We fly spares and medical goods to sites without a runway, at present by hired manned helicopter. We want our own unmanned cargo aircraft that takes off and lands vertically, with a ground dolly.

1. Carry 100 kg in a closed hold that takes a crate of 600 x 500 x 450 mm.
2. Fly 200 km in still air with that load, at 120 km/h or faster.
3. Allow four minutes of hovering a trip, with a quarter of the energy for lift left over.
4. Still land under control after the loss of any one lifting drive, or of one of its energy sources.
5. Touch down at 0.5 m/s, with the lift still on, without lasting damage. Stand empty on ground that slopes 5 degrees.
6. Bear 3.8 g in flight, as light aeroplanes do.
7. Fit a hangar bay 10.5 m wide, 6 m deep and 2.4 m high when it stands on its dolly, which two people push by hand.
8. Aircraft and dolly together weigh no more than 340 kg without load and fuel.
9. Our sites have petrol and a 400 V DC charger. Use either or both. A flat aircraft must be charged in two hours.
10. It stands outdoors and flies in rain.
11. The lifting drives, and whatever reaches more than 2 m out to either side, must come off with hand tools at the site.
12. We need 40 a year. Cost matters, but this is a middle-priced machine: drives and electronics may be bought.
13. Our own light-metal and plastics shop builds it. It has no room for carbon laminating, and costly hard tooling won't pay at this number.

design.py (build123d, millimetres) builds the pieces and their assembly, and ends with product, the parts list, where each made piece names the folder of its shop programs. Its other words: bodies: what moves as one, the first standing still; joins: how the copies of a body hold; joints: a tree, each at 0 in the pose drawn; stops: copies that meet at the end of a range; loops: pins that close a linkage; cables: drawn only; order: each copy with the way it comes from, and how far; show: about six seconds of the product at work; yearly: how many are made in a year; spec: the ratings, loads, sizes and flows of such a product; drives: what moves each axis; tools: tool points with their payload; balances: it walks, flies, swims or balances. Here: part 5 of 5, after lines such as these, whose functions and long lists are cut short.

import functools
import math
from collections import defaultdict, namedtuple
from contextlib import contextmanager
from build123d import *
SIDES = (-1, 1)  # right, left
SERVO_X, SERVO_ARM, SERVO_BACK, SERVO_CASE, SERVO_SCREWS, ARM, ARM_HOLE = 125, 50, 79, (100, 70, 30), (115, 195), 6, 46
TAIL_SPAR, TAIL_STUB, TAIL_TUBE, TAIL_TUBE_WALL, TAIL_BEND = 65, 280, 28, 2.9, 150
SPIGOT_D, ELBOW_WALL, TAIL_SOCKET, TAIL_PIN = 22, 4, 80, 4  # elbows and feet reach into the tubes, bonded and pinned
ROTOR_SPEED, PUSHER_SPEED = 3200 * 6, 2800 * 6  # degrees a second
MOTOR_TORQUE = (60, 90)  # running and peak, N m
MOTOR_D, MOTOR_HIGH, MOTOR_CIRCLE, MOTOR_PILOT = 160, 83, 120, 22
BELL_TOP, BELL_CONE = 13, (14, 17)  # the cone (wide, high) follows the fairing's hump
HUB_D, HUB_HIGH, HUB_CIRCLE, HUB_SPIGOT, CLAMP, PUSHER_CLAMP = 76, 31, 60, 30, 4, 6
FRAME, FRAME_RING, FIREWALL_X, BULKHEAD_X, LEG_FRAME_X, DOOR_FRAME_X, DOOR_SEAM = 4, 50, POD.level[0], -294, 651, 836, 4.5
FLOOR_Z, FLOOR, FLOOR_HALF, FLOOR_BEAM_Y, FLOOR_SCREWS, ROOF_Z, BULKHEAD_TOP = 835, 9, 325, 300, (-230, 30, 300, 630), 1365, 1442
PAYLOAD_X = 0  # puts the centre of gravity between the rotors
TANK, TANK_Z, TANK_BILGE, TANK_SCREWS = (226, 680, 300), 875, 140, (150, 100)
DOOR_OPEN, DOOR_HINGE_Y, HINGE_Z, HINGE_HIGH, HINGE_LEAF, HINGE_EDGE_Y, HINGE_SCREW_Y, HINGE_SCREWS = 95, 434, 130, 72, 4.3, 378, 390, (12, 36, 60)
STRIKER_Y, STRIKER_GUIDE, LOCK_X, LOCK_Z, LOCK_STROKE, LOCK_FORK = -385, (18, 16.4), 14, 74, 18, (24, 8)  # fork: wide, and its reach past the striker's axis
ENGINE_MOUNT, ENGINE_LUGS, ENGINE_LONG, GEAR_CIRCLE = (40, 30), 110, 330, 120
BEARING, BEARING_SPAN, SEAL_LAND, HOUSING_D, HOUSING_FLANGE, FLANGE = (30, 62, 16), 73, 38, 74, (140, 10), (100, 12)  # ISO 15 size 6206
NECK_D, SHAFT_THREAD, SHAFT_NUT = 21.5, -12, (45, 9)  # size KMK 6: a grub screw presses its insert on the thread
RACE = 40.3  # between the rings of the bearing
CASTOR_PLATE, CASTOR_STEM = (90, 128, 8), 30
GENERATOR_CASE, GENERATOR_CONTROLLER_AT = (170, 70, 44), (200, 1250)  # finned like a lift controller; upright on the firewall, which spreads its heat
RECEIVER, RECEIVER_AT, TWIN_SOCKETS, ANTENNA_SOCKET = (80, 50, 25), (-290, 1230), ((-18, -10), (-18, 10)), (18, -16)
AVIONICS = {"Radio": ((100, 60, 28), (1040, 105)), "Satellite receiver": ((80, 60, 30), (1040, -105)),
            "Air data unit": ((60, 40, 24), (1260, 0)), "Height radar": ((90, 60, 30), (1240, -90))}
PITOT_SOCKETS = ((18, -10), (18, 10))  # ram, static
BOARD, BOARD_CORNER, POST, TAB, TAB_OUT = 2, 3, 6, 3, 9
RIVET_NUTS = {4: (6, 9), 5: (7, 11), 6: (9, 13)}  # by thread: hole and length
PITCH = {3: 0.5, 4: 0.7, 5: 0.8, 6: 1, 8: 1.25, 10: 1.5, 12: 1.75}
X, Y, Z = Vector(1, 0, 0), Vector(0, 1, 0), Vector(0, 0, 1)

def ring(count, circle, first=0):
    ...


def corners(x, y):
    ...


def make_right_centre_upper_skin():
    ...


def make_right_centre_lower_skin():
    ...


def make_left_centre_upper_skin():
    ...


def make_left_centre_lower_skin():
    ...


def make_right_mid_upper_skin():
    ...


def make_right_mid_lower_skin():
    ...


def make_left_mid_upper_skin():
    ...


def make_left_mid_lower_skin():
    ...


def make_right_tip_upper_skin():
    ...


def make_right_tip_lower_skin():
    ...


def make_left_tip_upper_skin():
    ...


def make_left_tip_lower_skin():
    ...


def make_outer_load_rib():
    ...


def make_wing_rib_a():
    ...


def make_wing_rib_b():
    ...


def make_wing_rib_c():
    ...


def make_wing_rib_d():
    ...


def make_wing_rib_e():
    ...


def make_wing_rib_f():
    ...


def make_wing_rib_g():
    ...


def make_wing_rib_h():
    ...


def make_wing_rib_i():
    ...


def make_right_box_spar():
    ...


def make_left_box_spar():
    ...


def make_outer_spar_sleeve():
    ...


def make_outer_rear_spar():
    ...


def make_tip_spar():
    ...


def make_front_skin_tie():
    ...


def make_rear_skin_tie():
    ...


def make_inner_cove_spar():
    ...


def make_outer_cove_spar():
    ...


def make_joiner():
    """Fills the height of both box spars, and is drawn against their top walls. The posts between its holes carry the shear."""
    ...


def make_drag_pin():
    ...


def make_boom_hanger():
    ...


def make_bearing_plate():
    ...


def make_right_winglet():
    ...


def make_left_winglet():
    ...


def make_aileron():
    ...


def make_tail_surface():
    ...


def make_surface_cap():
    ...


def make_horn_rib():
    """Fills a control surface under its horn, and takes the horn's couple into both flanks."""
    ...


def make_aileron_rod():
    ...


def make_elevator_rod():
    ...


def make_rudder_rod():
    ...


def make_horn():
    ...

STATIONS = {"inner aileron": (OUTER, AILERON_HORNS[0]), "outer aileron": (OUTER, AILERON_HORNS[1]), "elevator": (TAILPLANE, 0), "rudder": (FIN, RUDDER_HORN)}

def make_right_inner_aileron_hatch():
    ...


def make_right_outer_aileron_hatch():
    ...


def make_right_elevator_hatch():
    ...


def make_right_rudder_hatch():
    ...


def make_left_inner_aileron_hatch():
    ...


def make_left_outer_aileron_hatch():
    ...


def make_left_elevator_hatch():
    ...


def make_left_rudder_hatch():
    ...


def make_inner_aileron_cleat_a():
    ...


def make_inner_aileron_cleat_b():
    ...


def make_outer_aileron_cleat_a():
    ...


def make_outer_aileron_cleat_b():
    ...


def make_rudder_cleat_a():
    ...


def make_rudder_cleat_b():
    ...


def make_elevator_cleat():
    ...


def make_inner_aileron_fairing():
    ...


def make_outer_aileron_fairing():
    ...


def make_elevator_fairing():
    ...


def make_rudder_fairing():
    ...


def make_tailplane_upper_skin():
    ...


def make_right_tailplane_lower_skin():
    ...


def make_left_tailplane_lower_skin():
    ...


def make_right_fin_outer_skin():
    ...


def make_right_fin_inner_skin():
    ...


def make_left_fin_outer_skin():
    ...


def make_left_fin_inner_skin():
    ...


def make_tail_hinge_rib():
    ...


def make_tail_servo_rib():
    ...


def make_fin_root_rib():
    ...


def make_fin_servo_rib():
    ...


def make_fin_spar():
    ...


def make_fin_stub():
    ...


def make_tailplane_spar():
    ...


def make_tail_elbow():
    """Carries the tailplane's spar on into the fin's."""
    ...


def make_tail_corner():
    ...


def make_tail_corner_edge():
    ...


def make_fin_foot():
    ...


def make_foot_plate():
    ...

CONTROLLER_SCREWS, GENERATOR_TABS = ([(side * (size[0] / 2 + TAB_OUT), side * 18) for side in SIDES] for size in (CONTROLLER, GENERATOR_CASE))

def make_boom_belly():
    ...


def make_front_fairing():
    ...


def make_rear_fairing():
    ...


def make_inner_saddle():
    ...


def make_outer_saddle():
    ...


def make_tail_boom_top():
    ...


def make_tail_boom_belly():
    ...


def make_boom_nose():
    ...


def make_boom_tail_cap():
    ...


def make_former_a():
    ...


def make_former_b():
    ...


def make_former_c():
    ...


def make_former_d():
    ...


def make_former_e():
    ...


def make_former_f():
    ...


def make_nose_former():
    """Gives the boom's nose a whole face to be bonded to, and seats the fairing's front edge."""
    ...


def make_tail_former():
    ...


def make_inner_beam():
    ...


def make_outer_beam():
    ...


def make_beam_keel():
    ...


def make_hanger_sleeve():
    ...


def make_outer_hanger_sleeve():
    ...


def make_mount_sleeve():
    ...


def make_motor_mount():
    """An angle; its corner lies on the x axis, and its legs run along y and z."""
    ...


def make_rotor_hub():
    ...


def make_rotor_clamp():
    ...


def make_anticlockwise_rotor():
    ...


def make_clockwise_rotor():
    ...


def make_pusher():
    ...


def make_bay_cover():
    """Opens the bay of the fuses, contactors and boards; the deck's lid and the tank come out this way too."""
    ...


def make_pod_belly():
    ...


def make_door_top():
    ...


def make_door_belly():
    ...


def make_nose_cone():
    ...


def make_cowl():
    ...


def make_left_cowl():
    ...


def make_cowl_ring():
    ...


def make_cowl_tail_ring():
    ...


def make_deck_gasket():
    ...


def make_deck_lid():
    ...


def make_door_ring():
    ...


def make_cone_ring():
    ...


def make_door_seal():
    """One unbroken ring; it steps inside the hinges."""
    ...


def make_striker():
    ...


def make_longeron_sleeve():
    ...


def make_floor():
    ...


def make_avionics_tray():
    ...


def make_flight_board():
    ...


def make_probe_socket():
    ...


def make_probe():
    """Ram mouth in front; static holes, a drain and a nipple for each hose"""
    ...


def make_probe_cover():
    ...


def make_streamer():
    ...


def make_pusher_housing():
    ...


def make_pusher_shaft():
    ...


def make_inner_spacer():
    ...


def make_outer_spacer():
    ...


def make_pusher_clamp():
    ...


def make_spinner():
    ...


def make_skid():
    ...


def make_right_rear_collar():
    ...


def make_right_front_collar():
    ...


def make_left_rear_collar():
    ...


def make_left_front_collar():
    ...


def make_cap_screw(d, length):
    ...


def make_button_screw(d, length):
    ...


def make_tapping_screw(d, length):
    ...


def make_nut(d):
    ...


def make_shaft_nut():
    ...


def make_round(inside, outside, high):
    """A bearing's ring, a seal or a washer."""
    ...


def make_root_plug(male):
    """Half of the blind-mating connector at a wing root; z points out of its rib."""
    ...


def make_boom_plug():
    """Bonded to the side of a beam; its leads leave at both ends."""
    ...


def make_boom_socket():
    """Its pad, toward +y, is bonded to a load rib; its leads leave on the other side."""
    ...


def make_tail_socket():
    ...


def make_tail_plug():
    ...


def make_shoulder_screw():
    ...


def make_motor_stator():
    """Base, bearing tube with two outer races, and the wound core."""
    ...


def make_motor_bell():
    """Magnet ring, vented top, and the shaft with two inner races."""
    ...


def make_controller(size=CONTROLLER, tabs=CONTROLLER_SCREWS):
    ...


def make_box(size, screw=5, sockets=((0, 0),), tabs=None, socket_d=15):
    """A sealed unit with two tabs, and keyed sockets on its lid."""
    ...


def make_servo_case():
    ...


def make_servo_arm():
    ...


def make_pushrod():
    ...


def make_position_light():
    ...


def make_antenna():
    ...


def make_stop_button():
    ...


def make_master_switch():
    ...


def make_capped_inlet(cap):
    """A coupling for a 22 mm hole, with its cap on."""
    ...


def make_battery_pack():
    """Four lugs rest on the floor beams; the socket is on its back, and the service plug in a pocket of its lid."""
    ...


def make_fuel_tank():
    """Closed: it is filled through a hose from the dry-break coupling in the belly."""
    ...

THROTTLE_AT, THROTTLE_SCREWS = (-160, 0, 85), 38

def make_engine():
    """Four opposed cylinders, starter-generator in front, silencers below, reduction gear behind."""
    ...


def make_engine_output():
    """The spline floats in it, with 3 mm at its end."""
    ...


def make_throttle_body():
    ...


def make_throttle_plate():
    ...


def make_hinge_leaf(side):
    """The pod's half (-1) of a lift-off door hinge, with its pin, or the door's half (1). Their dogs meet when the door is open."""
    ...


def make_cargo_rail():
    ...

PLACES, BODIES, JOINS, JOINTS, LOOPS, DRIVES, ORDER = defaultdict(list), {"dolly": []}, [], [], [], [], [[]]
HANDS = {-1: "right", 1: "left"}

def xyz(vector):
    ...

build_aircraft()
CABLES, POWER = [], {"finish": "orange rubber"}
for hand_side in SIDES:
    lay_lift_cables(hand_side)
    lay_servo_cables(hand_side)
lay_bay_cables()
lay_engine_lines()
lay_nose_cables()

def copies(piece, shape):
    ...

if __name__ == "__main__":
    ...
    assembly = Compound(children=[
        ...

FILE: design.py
        *copies("Boom hanger", make_boom_hanger()),  # Boom hanger
        *copies("Boom socket", make_boom_socket()),  # Boom socket
        *copies("Front skin tie", make_front_skin_tie()),  # Front skin tie
        *copies("Rear skin tie", make_rear_skin_tie()),  # Rear skin tie
        *copies("Root socket", make_root_plug(False)),  # Root socket
        *copies("Right centre lower skin", make_right_centre_lower_skin()),  # Right centre lower skin
        *copies("Right centre upper skin", make_right_centre_upper_skin()),  # Right centre upper skin
        *copies("Left centre lower skin", make_left_centre_lower_skin()),  # Left centre lower skin
        *copies("Left centre upper skin", make_left_centre_upper_skin()),  # Left centre upper skin
        *copies("Longeron sleeve", make_longeron_sleeve()),  # Longeron sleeve
        *copies("Bearing plate", make_bearing_plate()),  # Bearing plate

        *copies("Fuel tank", make_fuel_tank()),  # Fuel tank
        *copies("Deck gasket", make_deck_gasket()),  # Deck gasket
        *copies("Deck lid", make_deck_lid()),  # Deck lid
        *copies("Fuel coupling", make_capped_inlet(34)),  # Fuel coupling
        *copies("Pod belly", make_pod_belly()),  # Pod belly
        *copies("Antenna", make_antenna()),  # Antenna
        *copies("Right rear collar", make_right_rear_collar()),  # Right rear collar
        *copies("Left rear collar", make_left_rear_collar()),  # Left rear collar
        *copies("Right front collar", make_right_front_collar()),  # Right front collar
        *copies("Left front collar", make_left_front_collar()),  # Left front collar
        *copies("Stop button", make_stop_button()),  # Stop button
        *copies("Button nut", make_nut(22)),  # Button nut
        *copies("Master switch", make_master_switch()),  # Master switch
        *copies("Ground inlet", make_capped_inlet(44)),  # Ground inlet
        *copies("Door release", make_master_switch()),  # Door release
        *copies("Skid", make_skid()),  # Skid
        *copies("Hinge leaf", make_hinge_leaf(-1)),  # Hinge leaf
        *copies("Hinge flap", make_hinge_leaf(1)),  # Hinge flap
        *copies("Battery pack", make_battery_pack()),  # Battery pack
        *copies("Floor", make_floor()),  # Floor
        *copies("Cargo rail", make_cargo_rail()),  # Cargo rail
        *copies("Bay cover", make_bay_cover()),  # Bay cover
        *copies("Door seal", make_door_seal()),  # Door seal
        *copies("Door ring", make_door_ring()),  # Door ring
        *copies("Striker", make_striker()),  # Striker
        *copies("Avionics tray", make_avionics_tray()),  # Avionics tray
        *copies("Cone ring", make_cone_ring()),  # Cone ring
        *copies("Rivet nut M4", make_round(4, *RIVET_NUTS[4])),  # Rivet nut M4
        *copies("Radio", make_box(AVIONICS["Radio"][0], 4, TWIN_SOCKETS)),  # Radio
        *copies("Satellite receiver", make_box(AVIONICS["Satellite receiver"][0], 4, TWIN_SOCKETS)),  # Satellite receiver
        *copies("Air data unit", make_box(AVIONICS["Air data unit"][0], 4, TWIN_SOCKETS + PITOT_SOCKETS)),  # Air data unit
        *copies("Height radar", make_box(AVIONICS["Height radar"][0], 4, TWIN_SOCKETS)),  # Height radar
        *copies("Flight board", make_flight_board()),  # Flight board
        *copies("Door belly", make_door_belly()),  # Door belly
        *copies("Door top", make_door_top()),  # Door top
        *copies("Nose cone", make_nose_cone()),  # Nose cone
        *copies("Probe socket", make_probe_socket()),  # Probe socket
        *copies("Probe", make_probe()),  # Probe
        *copies("Probe cover", make_probe_cover()),  # Probe cover
        *copies("Streamer", make_streamer()),  # Streamer
        *copies("Cowl ring", make_cowl_ring()),  # Cowl ring
        *copies("Engine", make_engine()),  # Engine
        *copies("Engine output", make_engine_output()),  # Engine output
        *copies("Throttle body", make_throttle_body()),  # Throttle body
        *copies("Throttle plate", make_throttle_plate()),  # Throttle plate
        *copies("Pusher housing", make_pusher_housing()),  # Pusher housing
        *copies("Shaft seal", make_round(SEAL_LAND, BEARING[1] + 0.3, 7)),  # Shaft seal
        *copies("Bearing outer ring", make_round(RACE, *BEARING[1:])),  # Bearing outer ring
        *copies("Bearing inner ring", make_round(BEARING[0], RACE, BEARING[2])),  # Bearing inner ring
        *copies("Outer spacer", make_outer_spacer()),  # Outer spacer
        *copies("Inner spacer", make_inner_spacer()),  # Inner spacer
        *copies("Pusher shaft", make_pusher_shaft()),  # Pusher shaft
        *copies("Shaft nut", make_shaft_nut()),  # Shaft nut
        *copies("Cowl", make_cowl()),  # Cowl
        *copies("Left cowl", make_left_cowl()),  # Left cowl
        *copies("Cowl tail ring", make_cowl_tail_ring()),  # Cowl tail ring
        *copies("Pusher", make_pusher()),  # Pusher
        *copies("Pusher clamp", make_pusher_clamp()),  # Pusher clamp
        *copies("Spinner", make_spinner()),  # Spinner
        *copies("Right box spar", make_right_box_spar()),  # Right box spar
        *copies("Outer rear spar", make_outer_rear_spar()),  # Outer rear spar
        *copies("Wing rib A", make_wing_rib_a()),  # Wing rib A
        *copies("Wing rib B", make_wing_rib_b()),  # Wing rib B
        *copies("Wing rib C", make_wing_rib_c()),  # Wing rib C
        *copies("Outer load rib", make_outer_load_rib()),  # Outer load rib
        *copies("Tip spar", make_tip_spar()),  # Tip spar
        *copies("Wing rib D", make_wing_rib_d()),  # Wing rib D
        *copies("Wing rib E", make_wing_rib_e()),  # Wing rib E
        *copies("Wing rib F", make_wing_rib_f()),  # Wing rib F
        *copies("Wing rib G", make_wing_rib_g()),  # Wing rib G
        *copies("Wing rib H", make_wing_rib_h()),  # Wing rib H
        *copies("Wing rib I", make_wing_rib_i()),  # Wing rib I
        *copies("Inner cove spar", make_inner_cove_spar()),  # Inner cove spar
        *copies("Outer cove spar", make_outer_cove_spar()),  # Outer cove spar
        *copies("Joiner", make_joiner()),  # Joiner
        *copies("Root plug", make_root_plug(True)),  # Root plug
        *copies("Drag pin", make_drag_pin()),  # Drag pin
        *copies("Outer spar sleeve", make_outer_spar_sleeve()),  # Outer spar sleeve
        *copies("Servo", make_servo_case()),  # Servo
        *copies("Servo arm", make_servo_arm()),  # Servo arm
        *copies("Aileron", make_aileron()),  # Aileron
        *copies("Surface cap", make_surface_cap()),  # Surface cap
        *copies("Horn rib", make_horn_rib()),  # Horn rib
        *copies("Aileron rod", make_aileron_rod()),  # Aileron rod
        *copies("Right winglet", make_right_winglet()),  # Right winglet
        *copies("Right light", make_position_light()),  # Right light
        *copies("Right mid lower skin", make_right_mid_lower_skin()),  # Right mid lower skin
        *copies("Right mid upper skin", make_right_mid_upper_skin()),  # Right mid upper skin
        *copies("Right tip lower skin", make_right_tip_lower_skin()),  # Right tip lower skin
        *copies("Inner aileron cleat A", make_inner_aileron_cleat_a()),  # Inner aileron cleat A
        *copies("Inner aileron cleat B", make_inner_aileron_cleat_b()),  # Inner aileron cleat B
        *copies("Outer aileron cleat A", make_outer_aileron_cleat_a()),  # Outer aileron cleat A
        *copies("Outer aileron cleat B", make_outer_aileron_cleat_b()),  # Outer aileron cleat B
        *copies("Right tip upper skin", make_right_tip_upper_skin()),  # Right tip upper skin
        *copies("Right inner aileron hatch", make_right_inner_aileron_hatch()),  # Right inner aileron hatch
        *copies("Horn", make_horn()),  # Horn
        *copies("Pushrod", make_pushrod()),  # Pushrod
        *copies("Inner aileron fairing", make_inner_aileron_fairing()),  # Inner aileron fairing
        *copies("Right outer aileron hatch", make_right_outer_aileron_hatch()),  # Right outer aileron hatch
        *copies("Outer aileron fairing", make_outer_aileron_fairing()),  # Outer aileron fairing
        *copies("Left box spar", make_left_box_spar()),  # Left box spar
        *copies("Left winglet", make_left_winglet()),  # Left winglet
        *copies("Left light", make_position_light()),  # Left light
        *copies("Left mid lower skin", make_left_mid_lower_skin()),  # Left mid lower skin
        *copies("Left mid upper skin", make_left_mid_upper_skin()),  # Left mid upper skin
        *copies("Left tip lower skin", make_left_tip_lower_skin()),  # Left tip lower skin
        *copies("Left tip upper skin", make_left_tip_upper_skin()),  # Left tip upper skin
        *copies("Left inner aileron hatch", make_left_inner_aileron_hatch()),  # Left inner aileron hatch
        *copies("Left outer aileron hatch", make_left_outer_aileron_hatch()),  # Left outer aileron hatch
        *copies("Outer beam", make_outer_beam()),  # Outer beam
        *copies("Former B", make_former_b()),  # Former B
        *copies("Former C", make_former_c()),  # Former C
        *copies("Former A", make_former_a()),  # Former A
        *copies("Former D", make_former_d()),  # Former D
        *copies("Former E", make_former_e()),  # Former E
        *copies("Former F", make_former_f()),  # Former F
        *copies("Nose former", make_nose_former()),  # Nose former
        *copies("Boom plug", make_boom_plug()),  # Boom plug
        *copies("Rivet nut M6", make_round(6, *RIVET_NUTS[6])),  # Rivet nut M6
        *copies("Motor mount", make_motor_mount()),  # Motor mount
        *copies("Mount sleeve", make_mount_sleeve()),  # Mount sleeve
        *copies("Motor stator", make_motor_stator()),  # Motor stator
        *copies("Motor bell", make_motor_bell()),  # Motor bell
        *copies("Controller", make_controller()),  # Controller
        *copies("Generator controller", make_controller(GENERATOR_CASE, GENERATOR_TABS)),  # Generator controller
        *copies("Boom belly", make_boom_belly()),  # Boom belly
        *copies("Outer saddle", make_outer_saddle()),  # Outer saddle
        *copies("Boom nose", make_boom_nose()),  # Boom nose
        *copies("Boom tail cap", make_boom_tail_cap()),  # Boom tail cap
        *copies("Front fairing", make_front_fairing()),  # Front fairing
        *copies("Rear fairing", make_rear_fairing()),  # Rear fairing
        *copies("Hanger sleeve", make_hanger_sleeve()),  # Hanger sleeve
        *copies("Outer hanger sleeve", make_outer_hanger_sleeve()),  # Outer hanger sleeve
        *copies("Inner beam", make_inner_beam()),  # Inner beam
        *copies("Beam keel", make_beam_keel()),  # Beam keel
        *copies("Foot plate", make_foot_plate()),  # Foot plate
        *copies("Tail former", make_tail_former()),  # Tail former
        *copies("Inner saddle", make_inner_saddle()),  # Inner saddle
        *copies("Tail boom belly", make_tail_boom_belly()),  # Tail boom belly
        *copies("Tail boom top", make_tail_boom_top()),  # Tail boom top
        *copies("Tailplane spar", make_tailplane_spar()),  # Tailplane spar
        *copies("Tail elbow", make_tail_elbow()),  # Tail elbow
        *copies("Spring pin", make_round(TAIL_PIN - 1.6, TAIL_PIN, TAIL_TUBE)),  # Spring pin
        *copies("Tail hinge rib", make_tail_hinge_rib()),  # Tail hinge rib
        *copies("Tail servo rib", make_tail_servo_rib()),  # Tail servo rib
        *copies("Tail surface", make_tail_surface()),  # Tail surface
        *copies("Elevator rod", make_elevator_rod()),  # Elevator rod
        *copies("Right tailplane lower skin", make_right_tailplane_lower_skin()),  # Right tailplane lower skin
        *copies("Elevator cleat", make_elevator_cleat()),  # Elevator cleat
        *copies("Tailplane upper skin", make_tailplane_upper_skin()),  # Tailplane upper skin
        *copies("Right elevator hatch", make_right_elevator_hatch()),  # Right elevator hatch
        *copies("Elevator fairing", make_elevator_fairing()),  # Elevator fairing
        *copies("Tail corner", make_tail_corner()),  # Tail corner
        *copies("Tail corner edge", make_tail_corner_edge()),  # Tail corner edge
        *copies("Left tailplane lower skin", make_left_tailplane_lower_skin()),  # Left tailplane lower skin
        *copies("Left elevator hatch", make_left_elevator_hatch()),  # Left elevator hatch
        *copies("Fin spar", make_fin_spar()),  # Fin spar
        *copies("Fin stub", make_fin_stub()),  # Fin stub
        *copies("Fin root rib", make_fin_root_rib()),  # Fin root rib
        *copies("Fin servo rib", make_fin_servo_rib()),  # Fin servo rib
        *copies("Rudder rod", make_rudder_rod()),  # Rudder rod
        *copies("Right fin inner skin", make_right_fin_inner_skin()),  # Right fin inner skin
        *copies("Rudder cleat A", make_rudder_cleat_a()),  # Rudder cleat A
        *copies("Rudder cleat B", make_rudder_cleat_b()),  # Rudder cleat B
        *copies("Right fin outer skin", make_right_fin_outer_skin()),  # Right fin outer skin
        *copies("Right rudder hatch", make_right_rudder_hatch()),  # Right rudder hatch
        *copies("Rudder fairing", make_rudder_fairing()),  # Rudder fairing
        *copies("Fin foot", make_fin_foot()),  # Fin foot
        *copies("Tail socket", make_tail_socket()),  # Tail socket
        *copies("Tail plug", make_tail_plug()),  # Tail plug
        *copies("Left fin inner skin", make_left_fin_inner_skin()),  # Left fin inner skin
        *copies("Left fin outer skin", make_left_fin_outer_skin()),  # Left fin outer skin
        *copies("Left rudder hatch", make_left_rudder_hatch()),  # Left rudder hatch
        *copies("Rotor hub", make_rotor_hub()),  # Rotor hub
        *copies("Anticlockwise rotor", make_anticlockwise_rotor()),  # Anticlockwise rotor
        *copies("Rotor clamp", make_rotor_clamp()),  # Rotor clamp
        *copies("Clockwise rotor", make_clockwise_rotor()),  # Clockwise rotor
        *copies("Nut M12", make_nut(12)),  # Nut M12
        *copies("Screw M8x12", make_cap_screw(8, 12)),  # Screw M8x12
        *copies("Screw M5x12", make_cap_screw(5, 12)),  # Screw M5x12
        *copies("Screw M3x6", make_cap_screw(3, 6)),  # Screw M3x6
        *copies("Screw M4x8", make_cap_screw(4, 8)),  # Screw M4x8
        *copies("Screw M6x16", make_cap_screw(6, 16)),  # Screw M6x16
        *copies("Screw M8x120", make_cap_screw(8, 120)),  # Screw M8x120
        *copies("Screw M12x70", make_cap_screw(12, 70)),  # Screw M12x70
        *copies("Screw M12x120", make_cap_screw(12, 120)),  # Screw M12x120
        *copies("Screw M8x16", make_cap_screw(8, 16)),  # Screw M8x16
        *copies("Screw M10x100", make_cap_screw(10, 100)),  # Screw M10x100
        *copies("Nut M10", make_nut(10)),  # Nut M10
        *copies("Screw M5x25", make_cap_screw(5, 25)),  # Screw M5x25
        *copies("Tapping screw 4.2x16", make_tapping_screw(4.2, 16)),  # Tapping screw 4.2x16
        *copies("Screw M4x10", make_cap_screw(4, 10)),  # Screw M4x10
        *copies("Screw M8x25", make_cap_screw(8, 25)),  # Screw M8x25
        *copies("Button screw M8x90", make_button_screw(8, 90)),  # Button screw M8x90
        *copies("Screw M5x40", make_cap_screw(5, 40)),  # Screw M5x40
        *copies("Screw M4x12", make_cap_screw(4, 12)),  # Screw M4x12
        *copies("Tapping screw 2.9x9.5", make_tapping_screw(2.9, 9.5)),  # Tapping screw 2.9x9.5
        *copies("Shoulder screw", make_shoulder_screw()),  # Shoulder screw
        *copies("Tapping screw 4.2x13", make_tapping_screw(4.2, 13)),  # Tapping screw 4.2x13
        *copies("Screw M8x90", make_cap_screw(8, 90)),  # Screw M8x90
    ])

PAINT, ALLOY = "black paint", "aluminium"
MADE = {
    ("PC", PAINT): ("Pod top", "Bay side", "Bay cover", "Pod belly", "Door top", "Door belly", "Nose cone", "Cowl", "Left cowl",
                    *(f"{hand} {part} skin" for hand in ("Right", "Left") for part in ("centre upper", "centre lower", "mid upper", "mid lower", "tip upper", "tip lower", "tailplane lower", "fin inner", "fin outer")),
                    "Tailplane upper skin", "Boom belly", "Front fairing", "Rear fairing", "Inner saddle", "Outer saddle", "Tail boom top", "Tail boom belly", "Boom tail cap",
                    *(f"{hand} {station} hatch" for hand in ("Right", "Left") for station in STATIONS), *(f"{station.capitalize()} fairing" for station in STATIONS)),
    ("PA6", PAINT): ("Right winglet", "Left winglet"),
    ("ASA", PAINT): ("Tail corner", "Tail corner edge", "Boom nose", "Spinner", *(f"{hand} {end} collar" for hand in ("Right", "Left") for end in ("rear", "front"))),
    ("ASA", "black plastic"): ("Nose former", "Right front chock", "Left front chock", "Right rear chock", "Left rear chock"),
    ("ABS", "black plastic"): (*(f"Former {letter}" for letter in "ABCDEF"), "Tail former", "Cowl ring", "Cowl tail ring", "Rear bay arch", "Front bay arch",
                               "Surface cap", "Horn rib", "Elevator cleat",
                               *(f"{station} cleat {end}" for station in ("Inner aileron", "Outer aileron", "Rudder") for end in "AB")),
    ("ash", PAINT): ("Anticlockwise rotor", "Clockwise rotor", "Pusher"),
    ("plywood", "plywood"): ("Floor",),
    ("aluminium 6061-T6", ALLOY): ("Firewall", "Bulkhead", "Leg frame", "Door frame", "Door ring", "Cone ring", "Floor beam", "Leg socket", "Centre rear spar",
                                   "Outer rear spar", "Centre rib", "End rib", *(f"Wing rib {letter}" for letter in "ABCDEFGHI"), "Motor mount",
                                   "Tailplane spar", "Tail elbow", "Fin spar", "Fin stub", "Fin foot", "Tail hinge rib", "Tail servo rib", "Fin root rib", "Fin servo rib",
                                   "Pusher housing", "Outer spacer", "Pusher clamp", "Dolly tie", "Castor plate",
                                   "Spar sleeve", "Outer spar sleeve", "Longeron sleeve", "Hanger sleeve", "Outer hanger sleeve", "Mount sleeve", "Deck", "Deck lid"),
    ("aluminium 6061-T6", "black anodised aluminium"): ("Rotor hub", "Rotor clamp", "Horn", "Probe socket"),
    ("aluminium 6061-T6", PAINT): ("Skid",),
    ("aluminium 5052-H32", PAINT): ("Aileron", "Tail surface"),
    ("aluminium 7075-T6", ALLOY): ("Centre spar", "Spar cap", "Right box spar", "Left box spar", "Tip spar", "Pod load rib", "Inner load rib", "Outer load rib",
                                   "Joiner", "Hanger", "Boom hanger", "Bearing plate", "Foot plate", "Beam keel", "Inner beam", "Outer beam", "Longeron"),
    ("aluminium 5052-H32", ALLOY): ("Avionics tray", "Dolly rail", "Front skin tie", "Rear skin tie", "Inner cove spar", "Outer cove spar"),
    ("alloy steel 42CrMo4", "blackened steel"): ("Pusher shaft",),
    ("stainless steel 304", "stainless steel"): ("Inner spacer", "Drag pin", "Striker", "Aileron rod", "Elevator rod", "Rudder rod"),
    ("rubber EPDM", "black rubber"): ("Dolly pad",),
    ("rubber NBR", "black rubber"): ("Deck gasket",),
    ("foam", "black foam"): ("Door seal",),
    ("fabric", "#d0182c fabric"): ("Streamer",),
    ("FR4", "green"): ("Flight board", "Supply board"),
}


def thread(d, start, way, depth, male=False, pitch=None):
    return {"male": male, "d": d, "pitch": pitch or PITCH[d], "from": xyz(start), "to": xyz(Vector(start) + Vector(way) * depth)}


def hinge_threads(side):
    return [thread(4, (side * DOOR_SEAM / 2, HINGE_SCREW_Y - DOOR_HINGE_Y, side * z), X * -side, HINGE_LEAF) for z in HINGE_SCREWS]


def unit(name, grams, *threads, finish="black plastic", material=ALLOY):
    return {"bought": name, "grams": grams, "finish": finish, "material": material, **({"threads": list(threads)} if threads else {})}


MOTOR = f"brushless outrunner 400 V, 15 kW, 30 kW peak, {MOTOR_TORQUE[0]} N m, {MOTOR_TORQUE[1]} N m peak, {ROTOR_SPEED // 6} rpm, with sealed bearings and magnetic encoder"
SERVO = "sealed brushless servo 28 V 2 A, 300:1, 10 N m, 20 N m peak, CAN, absolute output sensor"
PISTON_ENGINE = "four-cylinder two-stroke engine 37 kW with fan, injection, 5 kW starter-generator and 2.4:1 gearbox"
THROTTLE, LOCK_UNIT = "throttle body 40 mm with 28 V servo", "linear actuator 28 V 0.5 A, 80 N, with forked lock bolt, cable release and door sensor"
CASTOR = "swivel castor 125 mm, 250 kg, with foot brake, M12 stem"
STANDARDS = {"Screw": "ISO4762", "Button screw": "ISO7380", "Tapping screw": "TAPPING", "Nut": "ISO7040"}
# Every screw in metal is set with thread locker, which also seals those in the tank's bay. Those through the wooden hubs are wire-locked instead,
# take 6 N m on a lift rotor and 5 N m on the pusher, and are checked before each day's flying.
# Skins are bonded to ribs and ties with an elastic polyurethane; ribs and frames are set in a jig. Glue fillets and the tape inside each butt seam aren't drawn
BOUGHT = {
    **{piece: {"bought": f"{STANDARDS[kind]} {size}", "finish": "blackened steel"} for piece in PLACES for kind, _, size in [piece.rpartition(" ")] if kind in STANDARDS},
    **{f"Rivet nut M{d}": unit(f"flush rivet nut M{d}", round(d / 3, 1), thread(d, (0, 0, 0), Z, long), finish="stainless steel", material="stainless steel 304") for d, (hole, long) in RIVET_NUTS.items()},
    "Shaft nut": unit("lock nut KMK 6, M30x1.5, with locking insert", 60, thread(BEARING[0], (0, 0, 0), Z, SHAFT_NUT[1], pitch=1.5), finish="steel", material="steel"),
    "Spring pin": unit("spring pin 4 x 28", 1.7, finish="stainless steel", material="stainless steel 304"),
    "Bearing inner ring": {"bought": "BEARING 6206"},
    "Bearing outer ring": {"bought": "BEARING 6206"},
    "Shaft seal": unit("radial shaft seal 38 x 62 x 7", 24, finish="black rubber", material="rubber NBR"),
    "Motor stator": unit(MOTOR, 3250, *(thread(8, (x, y, 0), Z, 10) for x, y in ring(4, MOTOR_CIRCLE, 45)), finish="dark grey paint"),
    "Motor bell": unit(MOTOR, 1950, *(thread(8, (x, y, MOTOR_HIGH), -Z, BELL_TOP) for x, y in ring(6, HUB_CIRCLE)), finish="black anodised aluminium"),
    "Controller": unit("sealed motor controller 400 V, 45 A, 90 A peak, CAN, IP67, with 20 mm fins", 980, finish="dark grey paint"),
    "Generator controller": unit("sealed starter-generator controller 400 V, 15 A, with charge regulation, CAN, IP67, with 20 mm fins", 880, finish="dark grey paint"),
    "Servo": unit(SERVO, 480, *(thread(4, (x, -SERVO_BACK, 0), Y, 10) for x in SERVO_SCREWS), finish="dark grey paint"),
    "Servo arm": unit(SERVO, 40, thread(4, (0, -ARM / 2, -SERVO_ARM), Y, ARM), finish="black anodised aluminium"),
    "Pushrod": unit("ball link M5, 125 mm between eyes", 30, finish="blackened steel", material="steel"),
    "Shoulder screw": unit("shoulder screw 5 x 7, M4", 3, thread(4, (0, 0, 0), -Z, ARM, True), finish="blackened steel", material="steel"),
    "Engine": unit(PISTON_ENGINE, 23000, *(thread(8, (-ENGINE_LONG, y, z), X, 20) for y, z in ring(4, GEAR_CIRCLE, 45)),
                   *(thread(5, Vector(THROTTLE_AT) + X * (s * THROTTLE_SCREWS), -Z, 14) for s in SIDES), finish=ALLOY),
    "Engine output": unit(PISTON_ENGINE, 450, finish="steel", material="steel"),
    "Throttle body": unit(THROTTLE, 380, finish=ALLOY),
    "Throttle plate": unit(THROTTLE, 25, finish="brass", material="brass"),
    "Engine mount": unit("rubber mount 40 x 30, M8 inside at both ends", 80, thread(8, (0, 0, 0), Z, 12), thread(8, (0, 0, ENGINE_MOUNT[1]), -Z, 12), material="steel"),
    "Fuel tank": unit("fuel tank 40 l with 28 V pump, filter, roll-over vent and shut-off valve", 3000, *(thread(8, (0, y, z), -X, 16) for y, z in corners(*TANK_SCREWS)), finish="white plastic", material="HDPE"),
    "Fuel coupling": unit("dry-break fuel coupling M22, 12 mm bore, with face seal and cap", 70, thread(22, (0, 0, 0), -Z, 16, True, 1), finish="black anodised aluminium"),
    "Battery pack": unit("lithium battery pack 400 V 5 kWh, 250 A for 60 s, with monitor, thermistors, fuse and service plug", 31000, finish="#2b4a73 paint"),
    "Contactor": unit("sealed contactor 450 V 250 A with precharge, 28 V coil", 430, material="PA6-GF30"),
    "Fuse block": unit("fused distribution block 450 V, 125 A, 4 x 80 A, 25 A and 2 x 10 A, with isolating hub for two CAN buses", 650, finish="orange plastic", material="PA6-GF30"),
    "Converter": unit("isolated converter 400 V to 28 V, 600 W, with output diode for parallel running", 480, finish=ALLOY),
    "Backup battery": unit("lithium backup battery 26 V 4 Ah with charger, output diode, fuse, protection and thermistor", 750, finish="#2b4a73 plastic", material="PC"),
    "Stop receiver": unit("stop receiver 868 MHz, 28 V, with two contacts that open only on a coded command", 120, finish="yellow plastic", material="PC"),
    "Antenna": unit("stub antenna 868 MHz, 70 mm, IP67, with adhesive base", 15, material="PA6"),
    "Stop button": unit("emergency stop button 22 mm, IP65, two opening contacts", 55, thread(22, (0, 0, 0), -Z, 16, True, 1), finish="dark grey plastic", material="PA6"),
    "Master switch": unit("key switch 22 mm, IP65, 28 V 20 A", 50, thread(22, (0, 0, 0), -Z, 16, True, 1), finish="dark grey plastic", material="PA6"),
    "Ground inlet": unit("charging inlet 450 V 20 A and 28 V 10 A, touch-proof, IP67, with interlock and cap", 140, thread(22, (0, 0, 0), -Z, 16, True, 1), finish="dark grey plastic", material="PA6-GF30"),
    "Door release": unit("key cylinder 22 mm with pull cable", 110, thread(22, (0, 0, 0), -Z, 16, True, 1), finish="dark grey paint", material="steel"),
    "Boom plug": unit("blind-mating plug, side entry, 4 poles 450 V 90 A and 8 signals, floating", 85, material="PA6-GF30"),
    "Boom socket": unit("blind-mating socket, side entry, 4 poles 450 V 90 A and 8 signals, touch-proof", 125, material="PA6-GF30"),
    "Tail socket": unit("panel connector M12, 5 poles, 28 V 8 A", 8, thread(12, (0, 0, 11), -Z, 9, True, 1), finish="brass", material="brass"),
    "Tail plug": unit("angled cable connector M12, 5 poles, 28 V 8 A", 10, thread(12, (0, 0, 0), Z, 11, pitch=1), material="PA6-GF30"),
    "Probe": unit("pitot-static probe 12 mm with drain and two 3 mm nipples", 110, finish="stainless steel", material="stainless steel 304"),
    "Hose grommet": unit("sealing grommet 8 x 16, fuel-proof and flame-resistant", 2, finish="black rubber", material="rubber FKM"),
    "Floor beam plug": unit("plug for square tube 40 x 2, fuel-proof", 22, finish="black rubber", material="rubber NBR"),
    "Root plug": unit("blind-mating plug, 4 poles 450 V 90 A and 8 signals, floating", 85, material="PA6-GF30"),
    "Root socket": unit("blind-mating socket, 4 poles 450 V 90 A and 8 signals, touch-proof", 85, material="PA6-GF30"),
    "Grommet": unit("cable grommet 22 x 30", 3, finish="black rubber", material="rubber EPDM"),
    "Firewall grommet": unit("cable grommet 54 x 64, flame-resistant", 10, finish="black rubber", material="silicone"),
    "Tube plug": unit("plug for square tube 40 x 3, flame-resistant", 22, finish="black rubber", material="silicone"),
    "Button nut": unit("panel nut M22x1", 3, thread(22, (0, 0, 0), Z, 4, pitch=1), material="PA6"),
    "Radio": unit("data radio 28 V 5 W, CAN, with antenna", 190, finish=ALLOY),
    "Satellite receiver": unit("satellite receiver and compass 28 V 2 W, CAN, with antenna", 150),
    "Air data unit": unit("air data unit 28 V 1 W, CAN, with ram and static ports", 70),
    "Height radar": unit("height radar 28 V 3 W, CAN", 180, finish="white plastic"),
    "Board post": unit("damped board post M3 x 6", 1.5, thread(3, (0, 0, 0), -Z, 4, True), thread(3, (0, 0, POST), -Z, POST - 1), finish="brass", material="brass"),
    "Right light": unit("LED position light, green, 28 V 3 W", 25, finish="#7fd6a0 plastic", material="PC"),
    "Left light": unit("LED position light, red, 28 V 3 W", 25, finish="#d65a50 plastic", material="PC"),
    "Door lock": unit(LOCK_UNIT, 240),
    "Door bolt": unit(LOCK_UNIT, 38, finish="steel", material="steel"),
    "Hinge leaf": unit("lift-off hinge 144 mm, half with pin and stop", 420, *hinge_threads(-1), thread(10, (0, 0, HINGE_HIGH + 14), -Z, 13.8, True), finish="blackened steel", material="steel"),
    "Hinge flap": unit("lift-off hinge 144 mm, half with bush and stop", 250, *hinge_threads(1), finish="blackened steel", material="steel"),
    "Cargo rail": unit("cargo track 34 x 13", 650, finish=ALLOY),
    "Probe cover": unit("pitot cover 12 mm", 16, finish="#b0182c rubber", material="silicone"),
    "Castor stem": unit(CASTOR, 260, thread(12, (0, 0, CASTOR_STEM), -Z, CASTOR_STEM, True), finish="zinc steel", material="steel"),
    "Castor fork": unit(CASTOR, 520, finish="zinc steel", material="steel"),
    "Castor wheel": unit(CASTOR, 330, finish="#d9c36a plastic", material="PA6"),
}
LIFT = [joint["name"] for joint in JOINTS if joint["name"].endswith("rotor")]


def steer(aileron, elevator, rudder):
    return {**{f"{HANDS[s]} {which} {name} servo": angle for s in SIDES for which in ("inner", "outer") for name, angle in (("aileron", s * aileron), ("elevator", elevator))},
            **{f"{HANDS[s]} rudder servo": s * rudder for s in SIDES}}


product = {
    "name": "Cargo aircraft",
    "yearly": 40,
    "pieces": {**{piece: {"folder": piece.lower().replace(" ", "_"), "material": material, "finish": finish} for (material, finish), pieces in MADE.items() for piece in pieces}, **BOUGHT},
    "bodies": BODIES,
    "joins": JOINS,
    "joints": JOINTS,
    "stops": [{"joint": "door", "at": DOOR_OPEN, "between": ["Hinge flap-1", "Hinge leaf-1"]}],
    "loops": LOOPS,
    "drives": DRIVES,
    "tools": [{"on": "Floor-1", "at": [PAYLOAD_X, 0, FLOOR_Z + FLOOR], "payload_kg": 100}],
    "balances": True,
    # Rails
    # 400 V left, 118 A in hover and 250 A peak: front pack, coaxial lead 2 x 35 mm2, contactor, fuse block; 4 leads of 2 x 10 mm2 with CAN through the boom plugs
    #   to the inner controllers (30 A in hover, 53 A with a rotor out, 84 A for seconds, 80 A fuses); a lead from each to its motor and encoder. All bear 180 C.
    #   The controllers report their currents, and the flight board holds each pack to its peak.
    # 400 V right: the same from the rear pack for the outer rotors, through the root plugs too. Both rails float, and each lead's screen is bonded to the frame.
    #   A tie of 2 x 16 mm2, fused 125 A at each end, joins the blocks: with one pack or contactor out, the other feeds all eight rotors (236 A) for a landing.
    #   One lead joins the starter-generator to its controller: three phases of 1.5 mm2, the rotor sensor, the pod's CAN, and the ignition line as its enable.
    #   That controller starts the engine from the packs and feeds both blocks (6 A each) in cruise, and the ground inlet (20 A) charges both packs in place; each block feeds one converter.
    # 28 V, 21 A from each converter, the backup battery through the master switch and a 15 A fuse, and the ground inlet (10 A): joined on the supply board and fused there for
    #   each wing chain (2 aileron servos, position light, 4 A peak), each tail chain (boom plug, tail plug, rudder and 2 elevator servos, 6 A peak),
    #   the nose chain (radio, air data unit, satellite receiver and height radar, 0.5 A), two feeds of the flight board, the stop receiver,
    #   the engine loom (injection, fan, tank pump, throttle servo, 3 A) and the door lock (0.5 A, with a command and a sensor wire).
    # CAN: five lines, each with the flight board on a 0.1 m lead in its middle and a terminator in the last unit at each end. Lift A and lift B both run from hub to hub,
    #   and each hub gives every controller an isolated line of its own; left and right run from wing tip to tail; the pod's runs from the generator controller over the engine to the height radar.
    # Stop: two channels, each with its own fuse, pole of the stop button, contact of the stop receiver, plugs and contactor coil (0.3 A).
    #   Either channel keeps the ignition on, through a diode and its own fuse. Button and coded command open both; one fault, or a lost link or receiver, stops no drive.
    # On: master switch, then release the stop button. Off: the other way round. The rotors are parked electrically, and no axis has a brake.
    # In ribs and formers the leads lie in braided conduit, tied at each; conduit, ties and hose clips aren't drawn
    "cables": CABLES,
    "order": ORDER[0],
    "show": [
        {"move": {"probe cover": 110}, "seconds": 0.3},
        {"move": {"door bolt": LOCK_STROKE}, "seconds": 0.2},
        {"move": {"door": 80}, "seconds": 0.9},
        {"move": {"door": 0}, "seconds": 0.9},
        {"move": {"door bolt": 0}, "seconds": 0.2},
        {"move": {name: 720 for name in LIFT}, "seconds": 0.8, "steady": True},
        {"move": {**{name: 2160 for name in LIFT}, "take-off": 800}, "seconds": 1.4, "steady": True},
        {"move": {**{name: 3240 for name in LIFT}, "throttle": 70, "pusher": 720, **steer(18, 22, 22)}, "seconds": 1, "steady": True},
        {"move": {**{name: 4320 for name in LIFT}, "pusher": 1800, **steer(-18, -22, -22)}, "seconds": 1, "steady": True},
        {"move": {**{name: 5400 for name in LIFT}, "pusher": 2520, "throttle": 0, **steer(0, 0, 0), "take-off": 0}, "seconds": 1.3},
    ],
    "spec": {"grams": 340000, "volts": 400},
}
